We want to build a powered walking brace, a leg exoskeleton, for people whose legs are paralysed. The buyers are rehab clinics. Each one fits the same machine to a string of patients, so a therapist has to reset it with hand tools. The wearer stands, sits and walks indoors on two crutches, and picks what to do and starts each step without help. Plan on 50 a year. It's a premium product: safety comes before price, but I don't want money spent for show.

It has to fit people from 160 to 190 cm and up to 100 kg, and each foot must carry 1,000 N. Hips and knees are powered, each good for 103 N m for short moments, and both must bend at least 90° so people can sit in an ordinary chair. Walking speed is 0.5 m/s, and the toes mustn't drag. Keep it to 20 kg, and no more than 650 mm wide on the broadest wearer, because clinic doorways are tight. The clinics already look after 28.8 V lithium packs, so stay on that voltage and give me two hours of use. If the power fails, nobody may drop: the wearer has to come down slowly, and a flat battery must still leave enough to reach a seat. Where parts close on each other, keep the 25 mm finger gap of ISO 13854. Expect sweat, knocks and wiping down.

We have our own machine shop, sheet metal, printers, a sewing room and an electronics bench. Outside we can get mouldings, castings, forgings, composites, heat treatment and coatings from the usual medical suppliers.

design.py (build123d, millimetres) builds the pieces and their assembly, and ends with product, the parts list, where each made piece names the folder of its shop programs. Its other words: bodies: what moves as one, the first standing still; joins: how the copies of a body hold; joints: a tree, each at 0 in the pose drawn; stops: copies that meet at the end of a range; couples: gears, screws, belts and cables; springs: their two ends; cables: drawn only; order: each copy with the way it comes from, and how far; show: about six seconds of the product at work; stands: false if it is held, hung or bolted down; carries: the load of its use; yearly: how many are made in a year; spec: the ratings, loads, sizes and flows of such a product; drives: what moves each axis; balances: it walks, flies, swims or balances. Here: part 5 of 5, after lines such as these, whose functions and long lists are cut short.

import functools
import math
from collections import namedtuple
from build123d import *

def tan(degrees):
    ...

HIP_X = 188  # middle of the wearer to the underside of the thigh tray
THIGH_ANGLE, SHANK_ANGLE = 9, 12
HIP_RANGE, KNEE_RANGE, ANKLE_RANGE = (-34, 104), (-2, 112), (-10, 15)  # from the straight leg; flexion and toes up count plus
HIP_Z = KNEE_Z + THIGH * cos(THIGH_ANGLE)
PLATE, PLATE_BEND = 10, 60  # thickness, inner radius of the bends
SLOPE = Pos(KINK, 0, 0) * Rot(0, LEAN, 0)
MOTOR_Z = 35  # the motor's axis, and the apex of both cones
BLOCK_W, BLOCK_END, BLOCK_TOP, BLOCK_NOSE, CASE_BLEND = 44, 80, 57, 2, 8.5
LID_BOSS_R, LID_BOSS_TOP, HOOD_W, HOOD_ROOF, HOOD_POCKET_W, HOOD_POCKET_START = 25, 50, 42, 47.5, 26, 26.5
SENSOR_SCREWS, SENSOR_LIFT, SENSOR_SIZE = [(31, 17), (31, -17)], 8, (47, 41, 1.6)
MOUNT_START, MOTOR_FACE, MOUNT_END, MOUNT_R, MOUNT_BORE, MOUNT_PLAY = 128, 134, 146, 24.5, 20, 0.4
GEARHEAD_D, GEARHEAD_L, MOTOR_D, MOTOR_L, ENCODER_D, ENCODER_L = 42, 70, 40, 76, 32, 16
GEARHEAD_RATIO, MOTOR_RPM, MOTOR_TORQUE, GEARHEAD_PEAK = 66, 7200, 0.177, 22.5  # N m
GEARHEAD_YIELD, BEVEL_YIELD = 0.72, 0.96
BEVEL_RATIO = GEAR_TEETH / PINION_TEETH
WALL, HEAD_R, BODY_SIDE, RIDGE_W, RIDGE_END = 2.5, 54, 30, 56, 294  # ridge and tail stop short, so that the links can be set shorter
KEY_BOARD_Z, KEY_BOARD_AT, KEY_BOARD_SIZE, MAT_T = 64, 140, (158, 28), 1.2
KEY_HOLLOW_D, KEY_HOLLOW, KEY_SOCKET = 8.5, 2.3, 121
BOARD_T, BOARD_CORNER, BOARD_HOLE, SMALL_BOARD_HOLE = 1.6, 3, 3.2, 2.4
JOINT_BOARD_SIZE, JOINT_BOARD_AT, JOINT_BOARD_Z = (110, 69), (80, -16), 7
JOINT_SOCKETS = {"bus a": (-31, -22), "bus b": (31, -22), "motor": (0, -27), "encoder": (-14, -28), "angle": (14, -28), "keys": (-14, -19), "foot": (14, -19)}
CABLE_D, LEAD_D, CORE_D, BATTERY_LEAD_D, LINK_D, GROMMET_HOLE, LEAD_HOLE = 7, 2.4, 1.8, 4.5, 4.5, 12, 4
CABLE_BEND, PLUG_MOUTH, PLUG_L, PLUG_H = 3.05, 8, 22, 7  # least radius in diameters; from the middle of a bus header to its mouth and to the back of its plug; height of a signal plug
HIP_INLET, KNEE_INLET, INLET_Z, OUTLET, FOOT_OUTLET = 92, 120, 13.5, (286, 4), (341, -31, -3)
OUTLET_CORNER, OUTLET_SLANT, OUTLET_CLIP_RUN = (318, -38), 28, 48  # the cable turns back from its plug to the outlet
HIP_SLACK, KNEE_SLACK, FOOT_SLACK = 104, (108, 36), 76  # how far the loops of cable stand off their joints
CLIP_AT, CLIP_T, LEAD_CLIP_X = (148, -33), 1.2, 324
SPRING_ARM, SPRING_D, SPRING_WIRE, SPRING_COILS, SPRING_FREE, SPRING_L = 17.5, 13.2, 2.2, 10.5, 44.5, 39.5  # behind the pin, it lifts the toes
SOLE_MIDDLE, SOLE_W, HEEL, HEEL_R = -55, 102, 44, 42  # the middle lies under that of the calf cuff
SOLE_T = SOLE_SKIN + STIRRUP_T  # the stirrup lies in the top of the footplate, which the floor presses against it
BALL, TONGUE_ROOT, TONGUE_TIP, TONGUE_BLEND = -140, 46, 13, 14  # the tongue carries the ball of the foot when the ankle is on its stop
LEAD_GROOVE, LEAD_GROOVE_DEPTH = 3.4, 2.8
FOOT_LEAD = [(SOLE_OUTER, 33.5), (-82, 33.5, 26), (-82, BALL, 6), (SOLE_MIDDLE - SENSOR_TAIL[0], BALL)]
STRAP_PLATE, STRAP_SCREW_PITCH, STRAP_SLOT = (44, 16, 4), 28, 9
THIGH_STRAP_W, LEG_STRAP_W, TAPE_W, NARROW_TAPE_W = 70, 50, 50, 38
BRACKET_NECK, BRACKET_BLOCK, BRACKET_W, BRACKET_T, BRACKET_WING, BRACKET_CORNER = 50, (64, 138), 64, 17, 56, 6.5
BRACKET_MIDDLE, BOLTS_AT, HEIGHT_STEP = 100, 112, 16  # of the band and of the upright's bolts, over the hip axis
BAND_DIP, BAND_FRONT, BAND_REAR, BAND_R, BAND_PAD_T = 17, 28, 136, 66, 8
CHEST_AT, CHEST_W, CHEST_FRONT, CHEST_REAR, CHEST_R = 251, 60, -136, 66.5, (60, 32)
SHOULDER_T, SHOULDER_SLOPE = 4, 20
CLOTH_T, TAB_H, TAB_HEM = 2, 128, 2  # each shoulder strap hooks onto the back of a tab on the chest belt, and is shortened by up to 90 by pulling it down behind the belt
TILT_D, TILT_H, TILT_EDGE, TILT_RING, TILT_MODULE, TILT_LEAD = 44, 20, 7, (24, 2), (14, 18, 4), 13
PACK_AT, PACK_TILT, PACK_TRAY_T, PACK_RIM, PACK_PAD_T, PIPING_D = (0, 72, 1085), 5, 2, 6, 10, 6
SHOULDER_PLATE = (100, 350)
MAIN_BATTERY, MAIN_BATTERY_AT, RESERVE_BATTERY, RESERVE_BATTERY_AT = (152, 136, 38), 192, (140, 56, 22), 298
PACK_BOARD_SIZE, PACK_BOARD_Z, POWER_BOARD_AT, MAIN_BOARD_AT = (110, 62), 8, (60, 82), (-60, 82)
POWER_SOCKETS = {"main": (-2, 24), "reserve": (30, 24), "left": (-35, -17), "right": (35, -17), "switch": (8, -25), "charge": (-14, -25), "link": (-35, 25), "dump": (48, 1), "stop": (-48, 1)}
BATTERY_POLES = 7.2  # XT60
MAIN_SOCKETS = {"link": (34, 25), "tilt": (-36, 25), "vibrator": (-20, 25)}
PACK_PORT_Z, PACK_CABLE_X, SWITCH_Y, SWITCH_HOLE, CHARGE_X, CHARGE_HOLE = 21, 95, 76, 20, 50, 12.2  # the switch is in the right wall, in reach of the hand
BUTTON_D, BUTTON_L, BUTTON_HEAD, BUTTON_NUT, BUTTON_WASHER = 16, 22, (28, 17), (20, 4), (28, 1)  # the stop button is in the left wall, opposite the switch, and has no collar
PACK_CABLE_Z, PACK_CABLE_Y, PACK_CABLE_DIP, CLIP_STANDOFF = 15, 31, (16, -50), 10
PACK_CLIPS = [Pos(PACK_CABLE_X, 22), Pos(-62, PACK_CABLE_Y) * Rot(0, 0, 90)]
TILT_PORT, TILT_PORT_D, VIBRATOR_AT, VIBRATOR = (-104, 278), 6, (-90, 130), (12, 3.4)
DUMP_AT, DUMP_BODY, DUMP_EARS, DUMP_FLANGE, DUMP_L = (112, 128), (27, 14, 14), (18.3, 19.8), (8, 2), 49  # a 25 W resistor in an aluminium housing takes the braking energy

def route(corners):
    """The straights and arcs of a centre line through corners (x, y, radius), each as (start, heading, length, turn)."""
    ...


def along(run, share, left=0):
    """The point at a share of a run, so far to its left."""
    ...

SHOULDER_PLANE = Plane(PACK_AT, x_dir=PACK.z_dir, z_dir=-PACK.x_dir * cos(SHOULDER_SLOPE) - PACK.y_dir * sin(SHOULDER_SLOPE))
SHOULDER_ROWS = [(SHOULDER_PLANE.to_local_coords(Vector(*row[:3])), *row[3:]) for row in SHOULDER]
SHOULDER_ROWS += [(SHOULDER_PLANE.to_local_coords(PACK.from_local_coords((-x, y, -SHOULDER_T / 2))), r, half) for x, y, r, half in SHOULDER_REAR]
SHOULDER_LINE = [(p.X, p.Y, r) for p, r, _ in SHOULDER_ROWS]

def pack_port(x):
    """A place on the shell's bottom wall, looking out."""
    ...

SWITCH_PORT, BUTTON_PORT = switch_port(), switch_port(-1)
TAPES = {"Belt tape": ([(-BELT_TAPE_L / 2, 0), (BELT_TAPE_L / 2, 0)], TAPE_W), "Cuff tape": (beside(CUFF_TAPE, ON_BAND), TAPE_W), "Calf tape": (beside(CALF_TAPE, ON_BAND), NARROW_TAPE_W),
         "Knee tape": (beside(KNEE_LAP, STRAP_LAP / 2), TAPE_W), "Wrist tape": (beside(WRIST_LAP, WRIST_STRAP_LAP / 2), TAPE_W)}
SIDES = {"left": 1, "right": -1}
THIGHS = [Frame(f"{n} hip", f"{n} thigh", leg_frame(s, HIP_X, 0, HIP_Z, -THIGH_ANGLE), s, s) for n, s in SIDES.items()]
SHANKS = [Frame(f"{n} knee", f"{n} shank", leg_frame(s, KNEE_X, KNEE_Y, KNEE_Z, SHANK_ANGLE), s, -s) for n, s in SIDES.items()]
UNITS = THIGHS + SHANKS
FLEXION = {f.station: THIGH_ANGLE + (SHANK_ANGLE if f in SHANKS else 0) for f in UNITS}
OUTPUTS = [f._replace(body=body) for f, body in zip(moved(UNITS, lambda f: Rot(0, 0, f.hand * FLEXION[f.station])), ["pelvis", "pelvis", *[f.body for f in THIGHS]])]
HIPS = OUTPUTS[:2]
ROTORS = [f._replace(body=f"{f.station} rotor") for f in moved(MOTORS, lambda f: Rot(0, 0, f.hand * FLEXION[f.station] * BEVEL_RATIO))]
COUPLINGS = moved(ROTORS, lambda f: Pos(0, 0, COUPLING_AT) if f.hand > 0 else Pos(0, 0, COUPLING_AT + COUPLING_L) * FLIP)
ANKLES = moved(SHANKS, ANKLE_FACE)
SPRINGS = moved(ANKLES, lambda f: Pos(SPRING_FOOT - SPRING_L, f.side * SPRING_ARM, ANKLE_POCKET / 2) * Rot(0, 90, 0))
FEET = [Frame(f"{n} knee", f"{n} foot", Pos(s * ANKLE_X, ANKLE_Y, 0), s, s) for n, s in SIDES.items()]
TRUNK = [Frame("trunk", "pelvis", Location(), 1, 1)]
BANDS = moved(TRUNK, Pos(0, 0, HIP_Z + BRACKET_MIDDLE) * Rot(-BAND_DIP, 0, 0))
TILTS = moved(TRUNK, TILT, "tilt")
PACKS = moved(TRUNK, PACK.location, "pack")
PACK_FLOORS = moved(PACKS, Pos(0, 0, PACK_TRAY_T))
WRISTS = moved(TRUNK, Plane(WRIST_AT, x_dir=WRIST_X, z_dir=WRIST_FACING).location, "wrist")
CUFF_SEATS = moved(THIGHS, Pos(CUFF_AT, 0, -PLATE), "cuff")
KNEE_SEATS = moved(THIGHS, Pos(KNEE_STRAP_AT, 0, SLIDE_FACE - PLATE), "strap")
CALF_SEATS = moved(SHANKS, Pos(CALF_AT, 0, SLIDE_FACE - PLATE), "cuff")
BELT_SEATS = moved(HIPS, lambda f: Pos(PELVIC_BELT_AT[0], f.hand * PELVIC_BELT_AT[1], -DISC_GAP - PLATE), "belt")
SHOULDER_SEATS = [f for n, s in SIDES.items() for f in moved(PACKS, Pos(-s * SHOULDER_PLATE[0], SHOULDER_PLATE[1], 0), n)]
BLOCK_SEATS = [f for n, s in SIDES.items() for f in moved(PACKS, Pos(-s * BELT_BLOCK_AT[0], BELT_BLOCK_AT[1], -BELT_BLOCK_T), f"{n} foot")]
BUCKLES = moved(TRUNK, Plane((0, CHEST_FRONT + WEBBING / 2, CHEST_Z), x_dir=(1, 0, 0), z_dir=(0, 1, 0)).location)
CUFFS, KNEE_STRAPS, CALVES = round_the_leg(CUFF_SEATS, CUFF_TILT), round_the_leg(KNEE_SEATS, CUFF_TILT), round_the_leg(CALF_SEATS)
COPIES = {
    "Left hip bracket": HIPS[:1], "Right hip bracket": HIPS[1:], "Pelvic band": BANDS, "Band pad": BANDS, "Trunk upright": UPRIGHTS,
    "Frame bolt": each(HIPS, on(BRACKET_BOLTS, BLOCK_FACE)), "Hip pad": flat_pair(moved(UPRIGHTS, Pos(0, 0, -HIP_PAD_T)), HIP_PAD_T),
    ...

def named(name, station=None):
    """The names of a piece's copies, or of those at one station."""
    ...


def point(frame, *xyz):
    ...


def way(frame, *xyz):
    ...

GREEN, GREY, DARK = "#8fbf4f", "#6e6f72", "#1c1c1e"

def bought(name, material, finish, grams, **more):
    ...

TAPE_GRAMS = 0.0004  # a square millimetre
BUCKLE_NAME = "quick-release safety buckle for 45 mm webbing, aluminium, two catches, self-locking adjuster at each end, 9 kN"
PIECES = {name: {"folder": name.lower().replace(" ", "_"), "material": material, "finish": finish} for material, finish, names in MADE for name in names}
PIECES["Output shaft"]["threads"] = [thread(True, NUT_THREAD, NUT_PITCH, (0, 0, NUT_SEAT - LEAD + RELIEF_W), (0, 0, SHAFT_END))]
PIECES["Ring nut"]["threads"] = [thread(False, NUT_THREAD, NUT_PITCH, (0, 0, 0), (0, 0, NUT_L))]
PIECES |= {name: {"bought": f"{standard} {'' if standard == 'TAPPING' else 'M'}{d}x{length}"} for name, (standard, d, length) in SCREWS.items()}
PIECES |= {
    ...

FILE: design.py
    "Dump resistor": bought("wirewound resistor in an aluminium housing, 15 ohm, size 25, 625 J in 5 s", "aluminium", "gold anodised aluminium", 14),
    "Buckle socket": bought(BUCKLE_NAME, "aluminium", "black anodised aluminium", 55), "Buckle tongue": bought(BUCKLE_NAME, "aluminium", "black anodised aluminium", 40),
    "Light pipe": bought("light pipe, clear PC rod 2 x 6", "PC", "clear", 0.02),
}
TAPE_NAME, TAB_TAPE_L = "hook tape of a hook and loop fastener, nylon, {} wide, cut to {}", TAB_H - CHEST_W - 2 * TAB_HEM
for name in ("Left shoulder tape", "Right shoulder tape"):
    PIECES[name] = bought(TAPE_NAME.format(TAPE_W, TAB_TAPE_L), "fabric", f"{DARK} fabric", round(TAB_TAPE_L * TAPE_W * TAPE_GRAMS, 1))
for name, (corners, width) in TAPES.items():
    cut = round(sum(run[2] for run in route(corners)))
    PIECES[name] = bought(TAPE_NAME.format(width, cut), "fabric", f"{DARK} fabric", round(cut * width * TAPE_GRAMS, 1))


def pairs(first, second, how):
    """Each copy of the first piece is joined to the copy of the second that lies at its station."""
    return [[name, named(second, f.station)[0], how] for name, f in zip(named(first), COPIES[first]) if named(second, f.station)]


def in_turn(first, second, how):
    return [[a, b, how] for a, b in zip(first, second)]


TRAYS = dict(zip(FLEXION, ["Left thigh tray", "Right thigh tray", "Left shank tray", "Right shank tray"]))
COVERS = {f.station: "Cover A" if f.hand > 0 else "Cover B" for f in UNITS}
JOINS = [
    *pairs("Main bearing inner", "Output shaft", "press"), *pairs("Pinion bearing inner", "Bevel pinion", "press"), *pairs("Roller bearing inner", "Bevel pinion", "press"),
    *pairs("Main bearing outer", "Gear case", "press"), *pairs("Lid bearing outer", "Gear lid", "press"), *pairs("Magnet cup", "Output shaft", "glue"),
    *pairs("Coupling", "Bevel pinion", "clamp"), *pairs("Coupling", "Gearmotor shaft", "clamp"), *pairs("Mount dowel", "Link bar", "press"), *pairs("Ankle dowel", "Shank slide", "press"),
    *pairs("Stop pin", "Gear case", "press"), *pairs("Case dowel", "Link bar", "press"), *pairs("Flange dowel", "Output shaft", "press"), *pairs("Sensor magnet", "Magnet cup", "glue"),
    *pairs("Circlip", "Bevel pinion", "snap"), *pairs("Cover insert", "Cover A", "press"), *pairs("Cover insert", "Cover B", "press"),
    *[join for tray_name in [*TRAYS.values(), "Backpack shell"] for join in pairs("Grommet", tray_name, "snap")],
    *pairs("Ankle pin", "Shank slide", "press"), *pairs("Band pad", "Pelvic band", "glue"), *pairs("Hip pad", "Trunk upright", "glue"),
    *pairs("Thigh cuff", "Cuff band", "glue"), *pairs("Cuff pad", "Thigh cuff", "glue"), *pairs("Cuff tape", "Cuff band", "glue"), *pairs("Calf tape", "Calf band", "glue"),
    *[join for n in ("Left", "Right") for join in (*pairs(f"{n} calf shell", "Calf band", "glue"), *pairs(f"{n} calf pad", f"{n} calf shell", "glue"))],
    *pairs("Knee pad", "Knee strap", "glue"), *pairs("Knee tape", "Knee strap", "sew"), *pairs("Plate pad", "Strap plate", "glue"), *pairs("Wrist tape", "Wrist strap", "sew"),
    *pairs("Belt tape", "Belt tongue", "sew"), *pairs("Buckle flap", "Chest belt", "sew"),
    *pairs("Buckle pad", "Buckle socket", "glue"), *pairs("Ankle pad", "Shank slide", "glue"), *pairs("Light pipe", "Wrist lid", "glue"),
    *[join for n in ("Left", "Right") for join in (*pairs(f"{n} shoulder tab", "Chest belt", "sew"), *pairs(f"{n} shoulder tape", f"{n} shoulder tab", "sew"))],
    *[join for n in ("Left", "Right") for name, base in (("Foot tread", "footplate"), ("Wall pad", "footplate"), ("Disc pad", "thigh slide")) for join in pairs(name, f"{n} {base}", "glue")],
    *[join for n in ("Left", "Right") for join in (*pairs("Ankle bush", f"{n} stirrup", "press"), *pairs("Force sensor", f"{n} stirrup", "glue"), *pairs("Foot liner", f"{n} footplate", "glue"))],
    *pairs("Tilt sensor", "Tilt case", "glue"), *pairs("Switch guard", "Backpack shell", "glue"),
    *in_turn(named("Large insert"), named("Lower post") + named("Upper post") + 2 * named("Tilt case"), "press"),
    *pairs("Lower post", "Backpack shell", "glue"), *pairs("Upper post", "Backpack shell", "glue"), *pairs("Main switch", "Backpack shell", "snap"),
    *pairs("Battery stop", "Battery pad", "glue"),
    *pairs("Wrist strap", "Wrist case", "glue"),  # under the case's bridge, so that the case stays on top of the wrist
    *[join for name in ("Standoff", "Clip standoff", "Clinch nut", "Holder nut") for join in pairs(name, "Backpack tray", "press")], *pairs("Lead grommet", "Backpack tray", "snap"),
    *[join for name in ("Back pad", "Vest flank", "Battery pad", "Piping", "Vibrator") for join in pairs(name, "Backpack tray", "glue")],
]

# ================================================================ joints and drives
JOINT_RATIO = GEARHEAD_RATIO * BEVEL_RATIO
RATED = math.floor(MOTOR_TORQUE * JOINT_RATIO * GEARHEAD_YIELD * BEVEL_YIELD)
PEAK = round(GEARHEAD_PEAK * BEVEL_RATIO * BEVEL_YIELD)
SPEED = round(MOTOR_RPM * 6 / JOINT_RATIO)
ANKLE_STOPS = [end - SHANK_ANGLE for end in ANKLE_RANGE]
# The lengths of thigh and shank, the height of the uprights and the ankle's forward stop are set with screws for each wearer, and are no joints here
JOINTS, COUPLES, DRIVES, STOPS = [], [], [], []
for unit, output, rotor in zip(UNITS, OUTPUTS, ROTORS):
    joint = unit.station
    JOINTS += [{"name": joint, "type": "hinge", "on": output.body, "moves": unit.body, "at": point(unit, 0, 0, 0), "axis": way(unit, 0, 0, -unit.hand),
                "range": [end - FLEXION[joint] for end in (HIP_RANGE if unit in THIGHS else KNEE_RANGE)]},
               {"name": rotor.body, "type": "hinge", "on": unit.body, "moves": rotor.body, "at": point(rotor, 0, 0, BLOCK_END), "axis": way(rotor, 0, 0, 1)}]
    COUPLES.append({"follows": rotor.body, "drive": joint, "ratio": unit.hand * BEVEL_RATIO, "between": named("Bevel pinion", joint) + named("Bevel gear", joint)})
    DRIVES.append({"joint": joint, "by": named("Gearmotor", joint) + named("Gearmotor shaft", joint), "rated": RATED, "peak": PEAK, "speed": SPEED, "brake": False})
for n, ankle, foot in zip(SIDES, ANKLES, FEET):
    JOINTS.append({"name": f"{n} ankle", "type": "hinge", "on": ankle.body, "moves": foot.body, "at": point(ankle, 0, 0, 0), "axis": [-1, 0, 0], "range": ANKLE_STOPS, "holds_by": "load"})
    STOPS += [{"joint": f"{n} ankle", "at": end, "between": named(f"{n.title()} stirrup") + named(name, ankle.station)} for end, name in zip(ANKLE_STOPS, (f"{n.title()} ankle housing", "Stop screw"))]

BODIES = {}
for name, frames in COPIES.items():
    for copy, frame in zip(named(name), frames):
        BODIES.setdefault(frame.body, []).append(copy)


# ================================================================ order of assembly
def put(frame, names, direction=None, travel=30, which=slice(None)):
    """The copies at a frame's station come in along a direction of that frame."""
    copy_names = [names] if names.startswith("@") else named(names, frame.station)[which]
    return {"put": copy_names, **({"from": way(frame, *direction), "travel": travel} if direction else {})}


def bearing(frame, name, direction, travel):
    return {"put": [named(f"{name} {ring_name}", frame.station)[0] for ring_name in ("inner", "outer")], "from": way(frame, *direction), "travel": travel}


def stepwise(frame, names, *moves, which=slice(None)):
    return {"put": put(frame, names, which=which)["put"], "path": [[round(v * Vector(move).length, 3) for v in way(frame, *Vector(move).normalized())] for move in moves]}


def wrapped(frame, name):
    return {"put": named(name, frame.station), "in_place": "threaded"}


def group(name, *steps):
    return {"group": name, "steps": list(steps)}


OUT, IN, ALONG, BACK = (0, 0, 1), (0, 0, -1), (1, 0, 0), (-1, 0, 0)
FIRST, SECOND = slice(0, 1), slice(1, 2)


def gear_steps(u, output, rotor, coupling):
    s = u.station
    return [
        group(f"{s} pinion", put(u, "Bevel pinion"), bearing(u, "Roller bearing", ALONG, 70), put(u, "Pinion spacer", ALONG, 60), put(u, "Ring spacer", ALONG, 60),
              bearing(u, "Pinion bearing", ALONG, 50), put(u, "Circlip", ALONG, 40), put(rotor, "Pinion key", ALONG)),
        group(f"{s} lid", put(u, "Gear lid"), bearing(u, "Lid bearing", IN, 30)),
        group(f"{s} motor", {"put": named("Gearmotor", s) + named("Gearmotor shaft", s)}, put(u, "Motor mount", BACK, 70), put(u, "Gearhead screw", BACK, 50), put(u, "Coupling", BACK, 50)),
        group(f"{s} drive", put(u, "Gear case"), bearing(u, "Main bearing", OUT, 60), put(u, "Stop pin", IN), put(u, "Output shaft", IN, 70), put(u, "Gear spacer", OUT, 60, FIRST),
              *[stepwise(output, "Gear key", (6 * side, 0, 0), (0, 0, 60), which=which) for side, which in ((1, FIRST), (-1, SECOND))], put(u, "Bevel gear", OUT, 60),
              put(u, "Gear spacer", OUT, 40, SECOND), put(u, f"@{s} pinion", ALONG, 100), put(u, "Pinion retainer", ALONG, 50), put(u, "Retainer screw", ALONG, 50), put(u, f"@{s} lid", OUT, 40),
              put(u, "Lid screw", OUT), put(u, "Ring nut", OUT), put(u, "Magnet cup", OUT), put(u, "Sensor magnet", OUT), put(u, "Sensor spacer", OUT), put(u, "Angle sensor", OUT),
              put(u, "Sensor screw", OUT), put(u, "Flange dowel", IN), put(u, f"@{s} motor", ALONG, 40), put(coupling, "Coupling screw", (0, 1, 0))),
    ]


def unit_steps(u):
    s, slope = u.station, u._replace(place=u.place * SLOPE)
    grommets = [{"put": [name], "from": way(f, 0, 0, 1), "travel": 20} for name, f in zip(named("Grommet"), COPIES["Grommet"]) if f.station == s]
    return [
        group(f"{s} cover", put(u, COVERS[s]), put(u, "Cover insert", IN, 60), put(u, "Key mat", IN, 100), put(u, "Key board", IN, 100), put(u, "Key board screw", IN, 100)),
        group(f"{s} unit", put(u, "Link bar"), put(u, "Case dowel", OUT), put(u, "Mount dowel", OUT), put(u, TRAYS[s], OUT, 60), put(slope, "Tray sleeve", OUT, 60), put(slope, "Tray screw", OUT, 60),
              *grommets, put(slope, "Heat pad", OUT, 60), put(slope, "Joint board", OUT, 60), put(slope, "Board screw", OUT, 60), put(u, "Cable clip", OUT, 50), put(u, "Clip screw", OUT, 50),
              *[put(u, name, OUT, 60) for name in ("Lead clip", "Lead clip screw") if u in SHANKS], put(u, f"@{s} drive", OUT, 80), put(u, "Bar screw", IN, 40),
              put(u, f"@{s} cover", OUT, 100), put(u, "Cover screw", IN)),
    ]


def strap_steps(seat_frame, screws, *straps):
    return [*[wrapped(seat_frame, name) for name in straps], put(seat_frame, "Strap plate", IN, 20), put(seat_frame, screws, IN, 25)]


def padded_steps(seat_frame, screws):
    return [*strap_steps(seat_frame, screws), put(seat_frame, "Plate pad", IN, 20)]


def ankle_steps(n, shank, foot):
    stirrup, plate, out = f"{n.title()} stirrup", f"{n.title()} footplate", (foot.side, 0, 0)
    return [
        group(f"{n} stirrup", put(foot, stirrup), put(foot, "Ankle bush", out), put(foot, plate, IN), put(foot, "Sole screw", IN), put(foot, "Force sensor", OUT, 100),
              put(foot, "Foot liner", OUT, 120), put(foot, "Foot tread", IN), put(foot, "Wall pad", OUT, 120)),
        group(f"{n} ankle", put(shank, "Shank slide"), put(shank, "Ankle pin", OUT), put(shank, "Ankle dowel", OUT), put(shank, "Ankle cheek", OUT, 30, FIRST),
              put(shank, f"@{n} stirrup", OUT, 30), put(shank, "Ankle cheek", OUT, 30, SECOND), put(shank, "Ankle spring", OUT), put(shank, "Spring seat", BACK, 5),
              put(shank, f"{n.title()} ankle housing", OUT, 40), put(shank, "Ankle screw", IN), put(shank, "Preload screw", BACK, 25), put(shank, "Stop screw", BACK, 45),
              put(shank, "Ankle pad", IN)),
    ]


def leg_steps(n, thigh, shank, foot):
    cuff, round_cuff, knee, calf = (seats[list(SIDES).index(n)] for seats in (CUFF_SEATS, CUFFS, KNEE_SEATS, CALF_SEATS))
    thigh_slope, shank_slope = (u._replace(place=u.place * SLOPE) for u in (thigh, shank))
    return [
        *ankle_steps(n, shank, foot),
        group(f"{n} calf", put(calf, "Calf band"), put(calf, f"{n.title()} calf shell", BACK, 100), wrapped(calf, "Calf tape")),
        group(f"{n} shank", put(shank, f"@{n} knee unit"), put(shank_slope, f"@{n} ankle", IN, 40), put(shank_slope, "Lock screw", IN),
              put(thigh, f"{n.title()} thigh slide", IN), put(shank, "Flange screw", IN), put(calf, f"@{n} calf", IN),
              *strap_steps(calf, "Cuff screw", "Ankle strap"), wrapped(calf, f"{n.title()} calf pad"), put(calf, "Plate pad", IN, 20),
              *strap_steps(knee, "Strap screw", "Knee strap", "Knee tape", "Knee pad"), put(knee, "Plate pad", IN, 20), put(thigh, "Disc pad", IN, 20)),
        group(f"{n} cuff", put(cuff, "Cuff band"), put(round_cuff, "Thigh cuff", OUT, 150), wrapped(cuff, "Cuff tape")),
        group(f"{n} leg", put(thigh, f"@{n} hip unit"), put(thigh, f"{n.title()} hip bracket", IN), put(thigh, "Flange screw", IN), put(thigh_slope, f"@{n} shank", IN, 40),
              put(thigh_slope, "Lock screw", IN), put(thigh, f"@{n} cuff", IN, 40), *strap_steps(cuff, "Cuff screw", "Thigh strap"), wrapped(cuff, "Cuff pad"), put(cuff, "Plate pad", IN, 20)),
    ]


def pack_steps(p, shell_face, side_face, stop_face, tilt):
    return [
        group("shell", put(p, "Backpack shell"), put(p, "Lower post", IN, 70), put(p, "Upper post", IN, 70), put(p, "Large insert", IN), put(shell_face, "Grommet", OUT),
              put(stop_face, "Button washer", OUT), put(stop_face, "Stop button", OUT), put(stop_face, "Button nut", IN, 20),
              put(side_face, "Main switch", OUT), put(side_face, "Switch guard", OUT), put(shell_face, "Socket washer", OUT), put(shell_face, "Charge socket", OUT), put(shell_face, "Socket nut", IN, 20)),
        group("tilt", put(tilt, "Tilt case"), put(tilt, "Large insert", IN), put(tilt, "Tilt sensor", IN)),
        group("chest belt", {"put": named("Buckle socket") + named("Buckle tongue")}, wrapped(TRUNK[0], "Chest belt"), put(BUCKLES[0], "Buckle pad", OUT), put(BUCKLES[0], "Buckle flap", IN),
              *[wrapped(TRUNK[0], f"{n.title()} shoulder {name}") for n in SIDES for name in ("tab", "tape")]),
        group("backpack", put(p, "Backpack tray"), put(p, "Standoff", IN), put(p, "Clip standoff", IN), put(p, "Holder nut", IN), put(p, "Clinch nut", OUT),
              put(p, "Lead grommet", OUT), put(p, "Vibrator", OUT), put(p, "Dump resistor", OUT), put(p, "Resistor screw", OUT), put(p, "Power board", OUT),
              put(p, "Main board", OUT), put(p, "Pack board screw", OUT), put(p, "Cable clip", OUT), put(p, "Pack clip screw", OUT), put(p, "Battery pad", OUT), put(p, "Battery stop", OUT),
              put(p, "Main battery", OUT), put(p, "Reserve battery", OUT), put(p, "Main holder", OUT, 50),
              put(p, "Reserve holder", OUT, 50), put(p, "Holder screw", OUT, 50), put(p, "@shell", OUT, 70), put(p, "Post screw", IN), wrapped(p, "Piping"), put(p, "Back pad", IN),
              put(p, "Vest flank", IN),
              *[step for n, seat_frame in zip(SIDES, SHOULDER_SEATS) for step in (wrapped(TRUNK[0], f"{n.title()} shoulder strap"), *padded_steps(seat_frame, "Harness screw"))],
              put(tilt, "@tilt", OUT), *padded_steps(tilt, "Strap screw"), *[put(seat_frame, "Belt block", IN) for seat_frame in BLOCK_SEATS], put(p, "@chest belt", IN, 40),
              *[step for seat_frame in BLOCK_SEATS for step in padded_steps(seat_frame, "Cuff screw")]),
    ]


ORDER = [step for u, *parts in zip(UNITS, OUTPUTS, ROTORS, COUPLINGS) for step in gear_steps(u, *parts) + unit_steps(u)]
ORDER += [step for leg in zip(SIDES, THIGHS, SHANKS, FEET) for step in leg_steps(*leg)]
ORDER += pack_steps(PACKS[0], COPIES["Charge socket"][0], COPIES["Main switch"][0], COPIES["Stop button"][0], TILTS[0])
ORDER += [group("wrist", put(WRISTS[0], "Wrist case"), put(WRISTS[0], "Wrist board", OUT), put(WRISTS[0], "Wrist keys", OUT), put(WRISTS[0], "Wrist lid", OUT), put(WRISTS[0], "Light pipe", OUT),
                put(WRISTS[0], "Wrist screw", IN), wrapped(WRISTS[0], "Wrist strap"), wrapped(WRISTS[0], "Wrist tape")),
          put(TRUNK[0], "Pelvic band"), wrapped(TRUNK[0], "Band pad")]
for n, hip, belt in zip(SIDES, HIPS, BELT_SEATS):
    ORDER += [put(BANDS[0], f"@{n} leg", (0, -1, 0), 60), put(hip, "Band washer", OUT), put(hip, "Band screw", OUT), put(hip, "Trunk upright", IN), put(hip, "Frame bolt", OUT, 40),
              wrapped(TRUNK[0], "Pelvic belt" if hip.side > 0 else "Belt tongue"), *padded_steps(belt, "Strap screw"), put(hip, "Hip pad", IN)]
ORDER += [wrapped(TRUNK[0], "Belt tape"), put(TRUNK[0], "@backpack", OUT, 200), *[step for hip in HIPS for step in (put(hip, "Belt clip", OUT), put(hip, "Belt clip screw", OUT))],
          put(WRISTS[0], "@wrist", OUT, 50)]


# ================================================================ cables
def lead(frame, d, *corners):
    """Points and headings along a way through these corners of a frame, mirrored with the frame's hand, bent as tightly as the cable bears."""
    points = [Vector(x, frame.hand * y, z) for x, y, z in corners]
    headings = [(b - a).normalized() for a, b in zip(points, points[1:])]
    rows = [(points[0], headings[0])]
    for corner, before, after in zip(points[1:], headings, headings[1:]):
        back = CABLE_BEND * d * tan(before.get_angle(after) / 2)
        rows += [(corner - before * back, before), (corner + after * back, after)]
    return [[frame.body, point(frame, *p), way(frame, *heading)] for p, heading in [*rows, (points[-1], headings[-1])]]


def cable(d, *ways, colour="black"):
    return {"d": d, "finish": f"{colour} rubber", "through": [row for rows in ways for row in rows]}

def plugged(unit, name, level, shift=0):
    """The last two corners of a lead that comes down from a level into a socket of the joint board."""
    x, y = JOINT_SOCKETS[name]
    end = (SLOPE * Pos(JOINT_BOARD_AT[0] + unit.hand * (x + shift), JOINT_BOARD_AT[1] + y, JOINT_BOARD_Z + BOARD_T + PLUG_H)).position
    return (end.X, end.Y, level), tuple(end)


def bus_plug(end):
    x, y = JOINT_SOCKETS["bus b"]
    return tuple((SLOPE * Pos(JOINT_BOARD_AT[0] + end * (x + PLUG_L), JOINT_BOARD_AT[1] + y, JOINT_BOARD_Z + BOARD_T + CABLE_D / 2 + 1.5)).position)


def bus_in(unit, inlet, *outside):
    """Along these corners to the inlet, and through the clip to the joint board."""
    x, y, z = bus_plug(-1)
    return lead(unit, CABLE_D, *outside, (inlet, CLIP_AT[1], INLET_Z), (CLIP_AT[0] + 10, CLIP_AT[1], INLET_Z), (x - 5.5, y, z + 0.4), (x, y, z))


def bus_out(unit, *outside):
    """From the joint board through the clip to the outlet, and on along these corners."""
    (x, y), (outlet, z) = OUTLET_CORNER, OUTLET
    return lead(unit, CABLE_D, bus_plug(1), (x, y, z), (outlet, y + (x - outlet) / tan(OUTLET_SLANT), z), *outside)


def hip_loop(n, thigh):
    """Outside the hip bracket and over the head of the thigh's housing, with slack for full extension; in flexion it lifts off."""
    outside = ["pelvis", [thigh.side * (HIP_X + INLET_Z), BAND_FRONT, HIP_Z + BRACKET_BLOCK[1]], [thigh.side * 0.1, -0.9, -0.42]]
    over = [(-BRACKET_MIDDLE, -BRACKET_W, INLET_Z), (-HEAD_R, -HIP_SLACK, INLET_Z), (HIP_INLET, -HIP_SLACK, INLET_Z)]
    return cable(CABLE_D, leg_feed(n, thigh.side), [outside], bus_in(thigh, HIP_INLET, *over))


def knee_loop(thigh, shank):
    """Behind the knee and outward, with slack for the straight leg at its longest."""
    (outlet, z), (rear, out) = OUTLET, KNEE_SLACK
    return cable(CABLE_D, bus_out(thigh, (outlet, rear, z), (outlet + 50, rear + 8, out)), bus_in(shank, KNEE_INLET, (KNEE_INLET - 50, -rear - 8, out), (KNEE_INLET, -rear, INLET_Z)))


def unit_leads(u):
    tags, end, tag_y = MOTOR_FACE + GEARHEAD_L + MOTOR_L + 6, MOTOR_FACE + GEARHEAD_L + MOTOR_L + ENCODER_L, MOTOR_D / 2 - 1.5
    top = LID_BOSS_TOP + SENSOR_LIFT + SENSOR_SIZE[2] + 2
    return [
        cable(CORE_D, lead(u, CORE_D, (tags, -tag_y, MOTOR_Z), (end - 2, -tag_y, MOTOR_Z), (end - 2, -38, 26), *plugged(u, "motor", 26, 2.5 * u.hand)), colour="red"),
        cable(CORE_D, lead(u, CORE_D, (tags, tag_y, MOTOR_Z), (end + 5, tag_y, MOTOR_Z), (end + 5, -38, 30), *plugged(u, "motor", 30, -2.5 * u.hand))),
        cable(LEAD_D, lead(u, LEAD_D, (end, 0, MOTOR_Z), (end + 12, 0, MOTOR_Z), (end + 12, -46, 22), *plugged(u, "encoder", 22)), colour="grey"),
        cable(LEAD_D, lead(u, LEAD_D, (SENSOR_SCREWS[0][0] + 2.5, 0, top), (44, 0, top), (60, -12, BLOCK_TOP + 3), (86, -12, BLOCK_TOP + 3), (104, -19, 50), (118, -31, 39), (160, -37, 35),
                           *plugged(u, "angle", 34)), colour="grey"),
        cable(LEAD_D, lead(u, LEAD_D, (KEY_SOCKET - 3, 0, KEY_BOARD_Z - 2.5), (KEY_SOCKET - 12, 0, KEY_BOARD_Z - 2.5), (KEY_SOCKET - 12, -15, 54), (KEY_SOCKET - 10, -24, 38),
                           (KEY_SOCKET + 6, -30, 28), *plugged(u, "keys", 27)), colour="grey"),
    ]


def foot_leads(shank, foot):
    """In a loop from the shank's tail to the heel sensor, and on to the sensor under the ball."""
    (x, y, z), level, sole = FOOT_OUTLET, SOLE_T - LEAD_GROOVE_DEPTH + LEAD_D / 2 + 0.1, foot._replace(hand=1)
    (start, heel), (side, _, radius), _, (end, _) = FOOT_LEAD
    cut = radius * (1 - tan(22.5))
    to_heel, to_ball = [(start + 16, heel), (SOLE_MIDDLE, heel)], [(SOLE_MIDDLE - 2, heel), (side + cut, heel), (side, heel - cut), (side, BALL), (end, BALL)]
    first, second = (lead(sole, LEAD_D, *[(foot.side * a, b, level) for a, b in corners]) for corners in (to_heel, to_ball))
    loop = [(x + 16, y, z), (x + 36, -FOOT_SLACK, z + 4), (x + 90, -FOOT_SLACK, z + 10)]
    return [cable(LEAD_D, lead(shank, LEAD_D, *plugged(shank, "foot", 19)[::-1], (x - 48, y, 13), (x - 26, y, z), *loop), first), cable(LEAD_D, second)]


def pack_plug(at, socket, level, shift=0):
    x, y = at[0] + socket[0] + shift, at[1] + socket[1]
    return (x, y, level), (x, y, PACK_BOARD_Z - PACK_TRAY_T + BOARD_T + PLUG_H)


def in_port(port, depth, across=0):
    return tuple((port * Pos(across, 0, -depth)).position)


def leg_feed(n, side):
    """From the power board out of the backpack."""
    p, (x, y), port = PACK_FLOORS[0], POWER_SOCKETS[n], -side * PACK_CABLE_X
    start = (POWER_BOARD_AT[0] + x, POWER_BOARD_AT[1] + y - PLUG_MOUTH, CLIP_STANDOFF - PACK_TRAY_T + CLIP_T + CABLE_D / 2)
    turns = [(start[0], PACK_CABLE_DIP[0]), (PACK_CABLE_DIP[1], PACK_CABLE_Y), (port, PACK_CABLE_Y)] if side > 0 else [(port, PACK_CLIPS[0].position.Y - PLATE)]
    return lead(p, CABLE_D, start, *[(*corner, start[2]) for corner in turns], in_port(pack_port(port), -6))


def tilt_lead():
    runs, rows = route(SHOULDER_LINE), []
    for k in range(4, len(SHOULDER_ROWS) - 1):
        run, across = runs[2 * k - 1], Vector(0, 0, SHOULDER_ROWS[k][0].Z)
        a, b = (SHOULDER_PLANE.from_local_coords(along(run, share, -SHOULDER_T / 2 - 2 * LEAD_D) + across) for share in (0.5, 0.51))
        rows.append(["pelvis", point(TRUNK[0], *a), way(TRUNK[0], *(b - a).normalized())])
    inside = -PACK_TRAY_T - SHOULDER_T - STRAP_PLATE[2] - LEAD_D
    return cable(LEAD_D, lead(TILTS[0], LEAD_D, (0, TILT_MODULE[1] / 2 - 1, TILT_H - 2 * WALL - TILT_MODULE[2]), (0, TILT_LEAD, 4), (0, TILT_LEAD, -12), (0, TILT_LEAD + 12, -12)), rows,
                 lead(PACK_FLOORS[0], LEAD_D, (-SHOULDER_PLATE[0], SHOULDER_PLATE[1], inside), (*TILT_PORT, inside), (*TILT_PORT, 24), *pack_plug(MAIN_BOARD_AT, MAIN_SOCKETS["tilt"], 24)))


def pack_leads(p):
    side, charge = RESERVE_BATTERY_AT - RESERVE_BATTERY[1] / 2 + 11, pack_port(CHARGE_X)
    leads = [cable(LINK_D, lead(p, LINK_D, *pack_plug(POWER_BOARD_AT, POWER_SOCKETS["link"], 30)[::-1], *pack_plug(MAIN_BOARD_AT, MAIN_SOCKETS["link"], 30)), colour="grey"),
             cable(LEAD_D, lead(p, LEAD_D, *[in_port(BUTTON_PORT, depth) for depth in (BUTTON_L - BUTTON_WASHER[1], 32)], *pack_plug(POWER_BOARD_AT, POWER_SOCKETS["stop"], 27)), colour="grey")]
    for pole, colour in ((-1, "red"), (1, "black")):
        main, reserve = (pack_plug(POWER_BOARD_AT, POWER_SOCKETS[name], 32, way_round * pole * BATTERY_POLES / 2) for name, way_round in (("main", 1), ("reserve", -1)))
        leads += [cable(BATTERY_LEAD_D, lead(p, BATTERY_LEAD_D, (main[0][0], MAIN_BATTERY_AT - MAIN_BATTERY[1] / 2, 32), *main), colour=colour),
                  cable(BATTERY_LEAD_D, lead(p, BATTERY_LEAD_D, *[(x, side - 3 * pole, 14) for x in (RESERVE_BATTERY[0] / 2, reserve[0][0])], *reserve), colour=colour),
                  cable(CORE_D, lead(p, CORE_D, *[in_port(SWITCH_PORT, depth, -3.5 * pole) for depth in (22, 30)], *pack_plug(POWER_BOARD_AT, POWER_SOCKETS["switch"], 27, 1.25 * pole)), colour=colour),
                  cable(CORE_D, lead(p, CORE_D, *[in_port(charge, depth, 2 + 2 * pole) for depth in (17.5, 28)], *pack_plug(POWER_BOARD_AT, POWER_SOCKETS["charge"], 24, 2 * pole)), colour=colour),
                  cable(CORE_D, lead(p, CORE_D, *[(DUMP_AT[0] + pole * (DUMP_L / 2 - 1), DUMP_AT[1], z) for z in (DUMP_BODY[2] / 2, 23)], *pack_plug(POWER_BOARD_AT, POWER_SOCKETS["dump"], 23, 1.25 * pole)), colour=colour),
                  cable(1, lead(p, 1, (VIBRATOR_AT[0] + 2 * pole, VIBRATOR_AT[1], VIBRATOR[1]), (VIBRATOR_AT[0] + 2 * pole, VIBRATOR_AT[1], 21), *pack_plug(MAIN_BOARD_AT, MAIN_SOCKETS["vibrator"], 21, pole)), colour=colour)]
    return leads


# Rails
#   28.8 V, 30 A at most: the fused main battery (10 Ah), by two 4 mm2 cores and the power board's high-side switch. The main switch opens it and so cuts all drives;
#     while the wearer is up, the processor holds it shut, stops the gait, warns, and lets go once the wearer is seated or its watchdog trips.
#     The stop button's two contacts lie in series in the gate feed of that high-side switch, after processor and main switch, and open it whatever these do.
#   18.5 V: the fused reserve (2.6 Ah), by like cores and diodes into the same switch. Full, it has 21 V, less than the empty main battery, so it feeds only when that is gone, to walk to a seat.
#     Below 22.1 V the main battery also feeds through diodes, so neither pack feeds the other. The processor measures each pack, and won't rise on a low or missing reserve.
#   35 V, 2.4 A: braking energy that the main battery does not take back goes by a chopper on the power board into the dump resistor, 82 W at most.
#   28.8 V, fused at 15 A a leg: power board to thigh board to shank board, in one 7 mm cable with four 0.75 mm2 cores, one to each supply pin, and the CAN pair. The bridges step the voltage down:
#     at 16 A and 30 degrees a second, as in standing up, a motor draws 5.6 A from the rail and a leg 11 A.
#   5 V, 0.5 A: a converter on the power board feeds the main board, tilt sensor, buzzer and vibrator; one on each joint board feeds its own logic and sensors.
#   33.6 V, 4 A: from the mains charger by the charge socket to the power board and the main battery; a charger chip fills the reserve at 250 mA.
#   3 V, 20 mA: the wrist unit's coin cell, for its radio and eight lights.
# Each joint board: H-bridge to the motor's two cores, held to 16 A by the processor and cut at 17 A by comparators; a watchdog stops it if the processor or the bus falls silent;
#   inputs for the rail's voltage, and for motor encoder, angle sensor and key board, each by its own lead; on a shank also the two force sensors.
# There are no brakes: without power a relay on each joint board puts its motor on a 1.8 ohm resistor, which a transistor bridges up to 10 A.
#   A swinging leg is stopped with 10 A at most, and the wearer sinks at about 20 degrees a second.
CABLES = [*pack_leads(PACK_FLOORS[0]), tilt_lead(), *[c for u in UNITS for c in unit_leads(u)]]
for n, thigh, shank, foot in zip(SIDES, THIGHS, SHANKS, FEET):
    CABLES += [hip_loop(n, thigh), knee_loop(thigh, shank), *foot_leads(shank, foot)]


def stride(swing, stance, hip, knee):
    return {f"{swing} hip": hip, f"{swing} knee": knee, f"{stance} hip": -hip / 2, f"{stance} knee": -12}


product = {
    "name": "I powered walking exoskeleton",
    "yearly": 50,
    "pieces": PIECES,
    "bodies": BODIES,
    "joins": JOINS,
    "joints": JOINTS,
    "stops": STOPS,
    "couples": COUPLES,
    "drives": DRIVES,
    "balances": True,  # it walks, but the wearer keeps the balance with crutches
    "stands": False,  # it is worn: the wearer, on crutches, holds it upright
    "springs": [{"copy": copy, "from": [f.body, point(f, 0, 0, 0)], "to": [foot.body, point(f, 0, 0, SPRING_L)]} for copy, f, foot in zip(named("Ankle spring"), SPRINGS, FEET)],
    "cables": CABLES,
    "order": ORDER,
    "show": [{"move": {**stride("left", "right", 20, 42), "left ankle": -8, "right ankle": 0}, "seconds": 0.7},
             {"move": {**stride("left", "right", 22, -15), "left ankle": -14, "right ankle": 3}, "seconds": 0.6},
             {"move": {**stride("right", "left", 20, 42), "right ankle": -8, "left ankle": 0}, "seconds": 0.8},
             {"move": {**stride("right", "left", 22, -15), "right ankle": -14, "left ankle": 3}, "seconds": 0.6},
             {"move": {**stride("left", "right", 62, 66), "right hip": -5, "left ankle": -4, "right ankle": -6}, "seconds": 1.2},
             {"move": {f"{n} {joint}": angle for n in SIDES for joint, angle in (("hip", 80), ("knee", 70), ("ankle", -10))}, "seconds": 1.2},
             {"move": {f"{n} {joint}": 0 for n in SIDES for joint in ("hip", "knee", "ankle")}, "seconds": 1.2}],
    "carries": [{"on": ["Left footplate-1", "Right footplate-1"], "newtons": 1000}],
    "spec": {"grams": 20000, "volts": 28.8, "run_hours": 2, "loads": [{"joint": joint, "newton_metres": PEAK} for joint in FLEXION]},
}
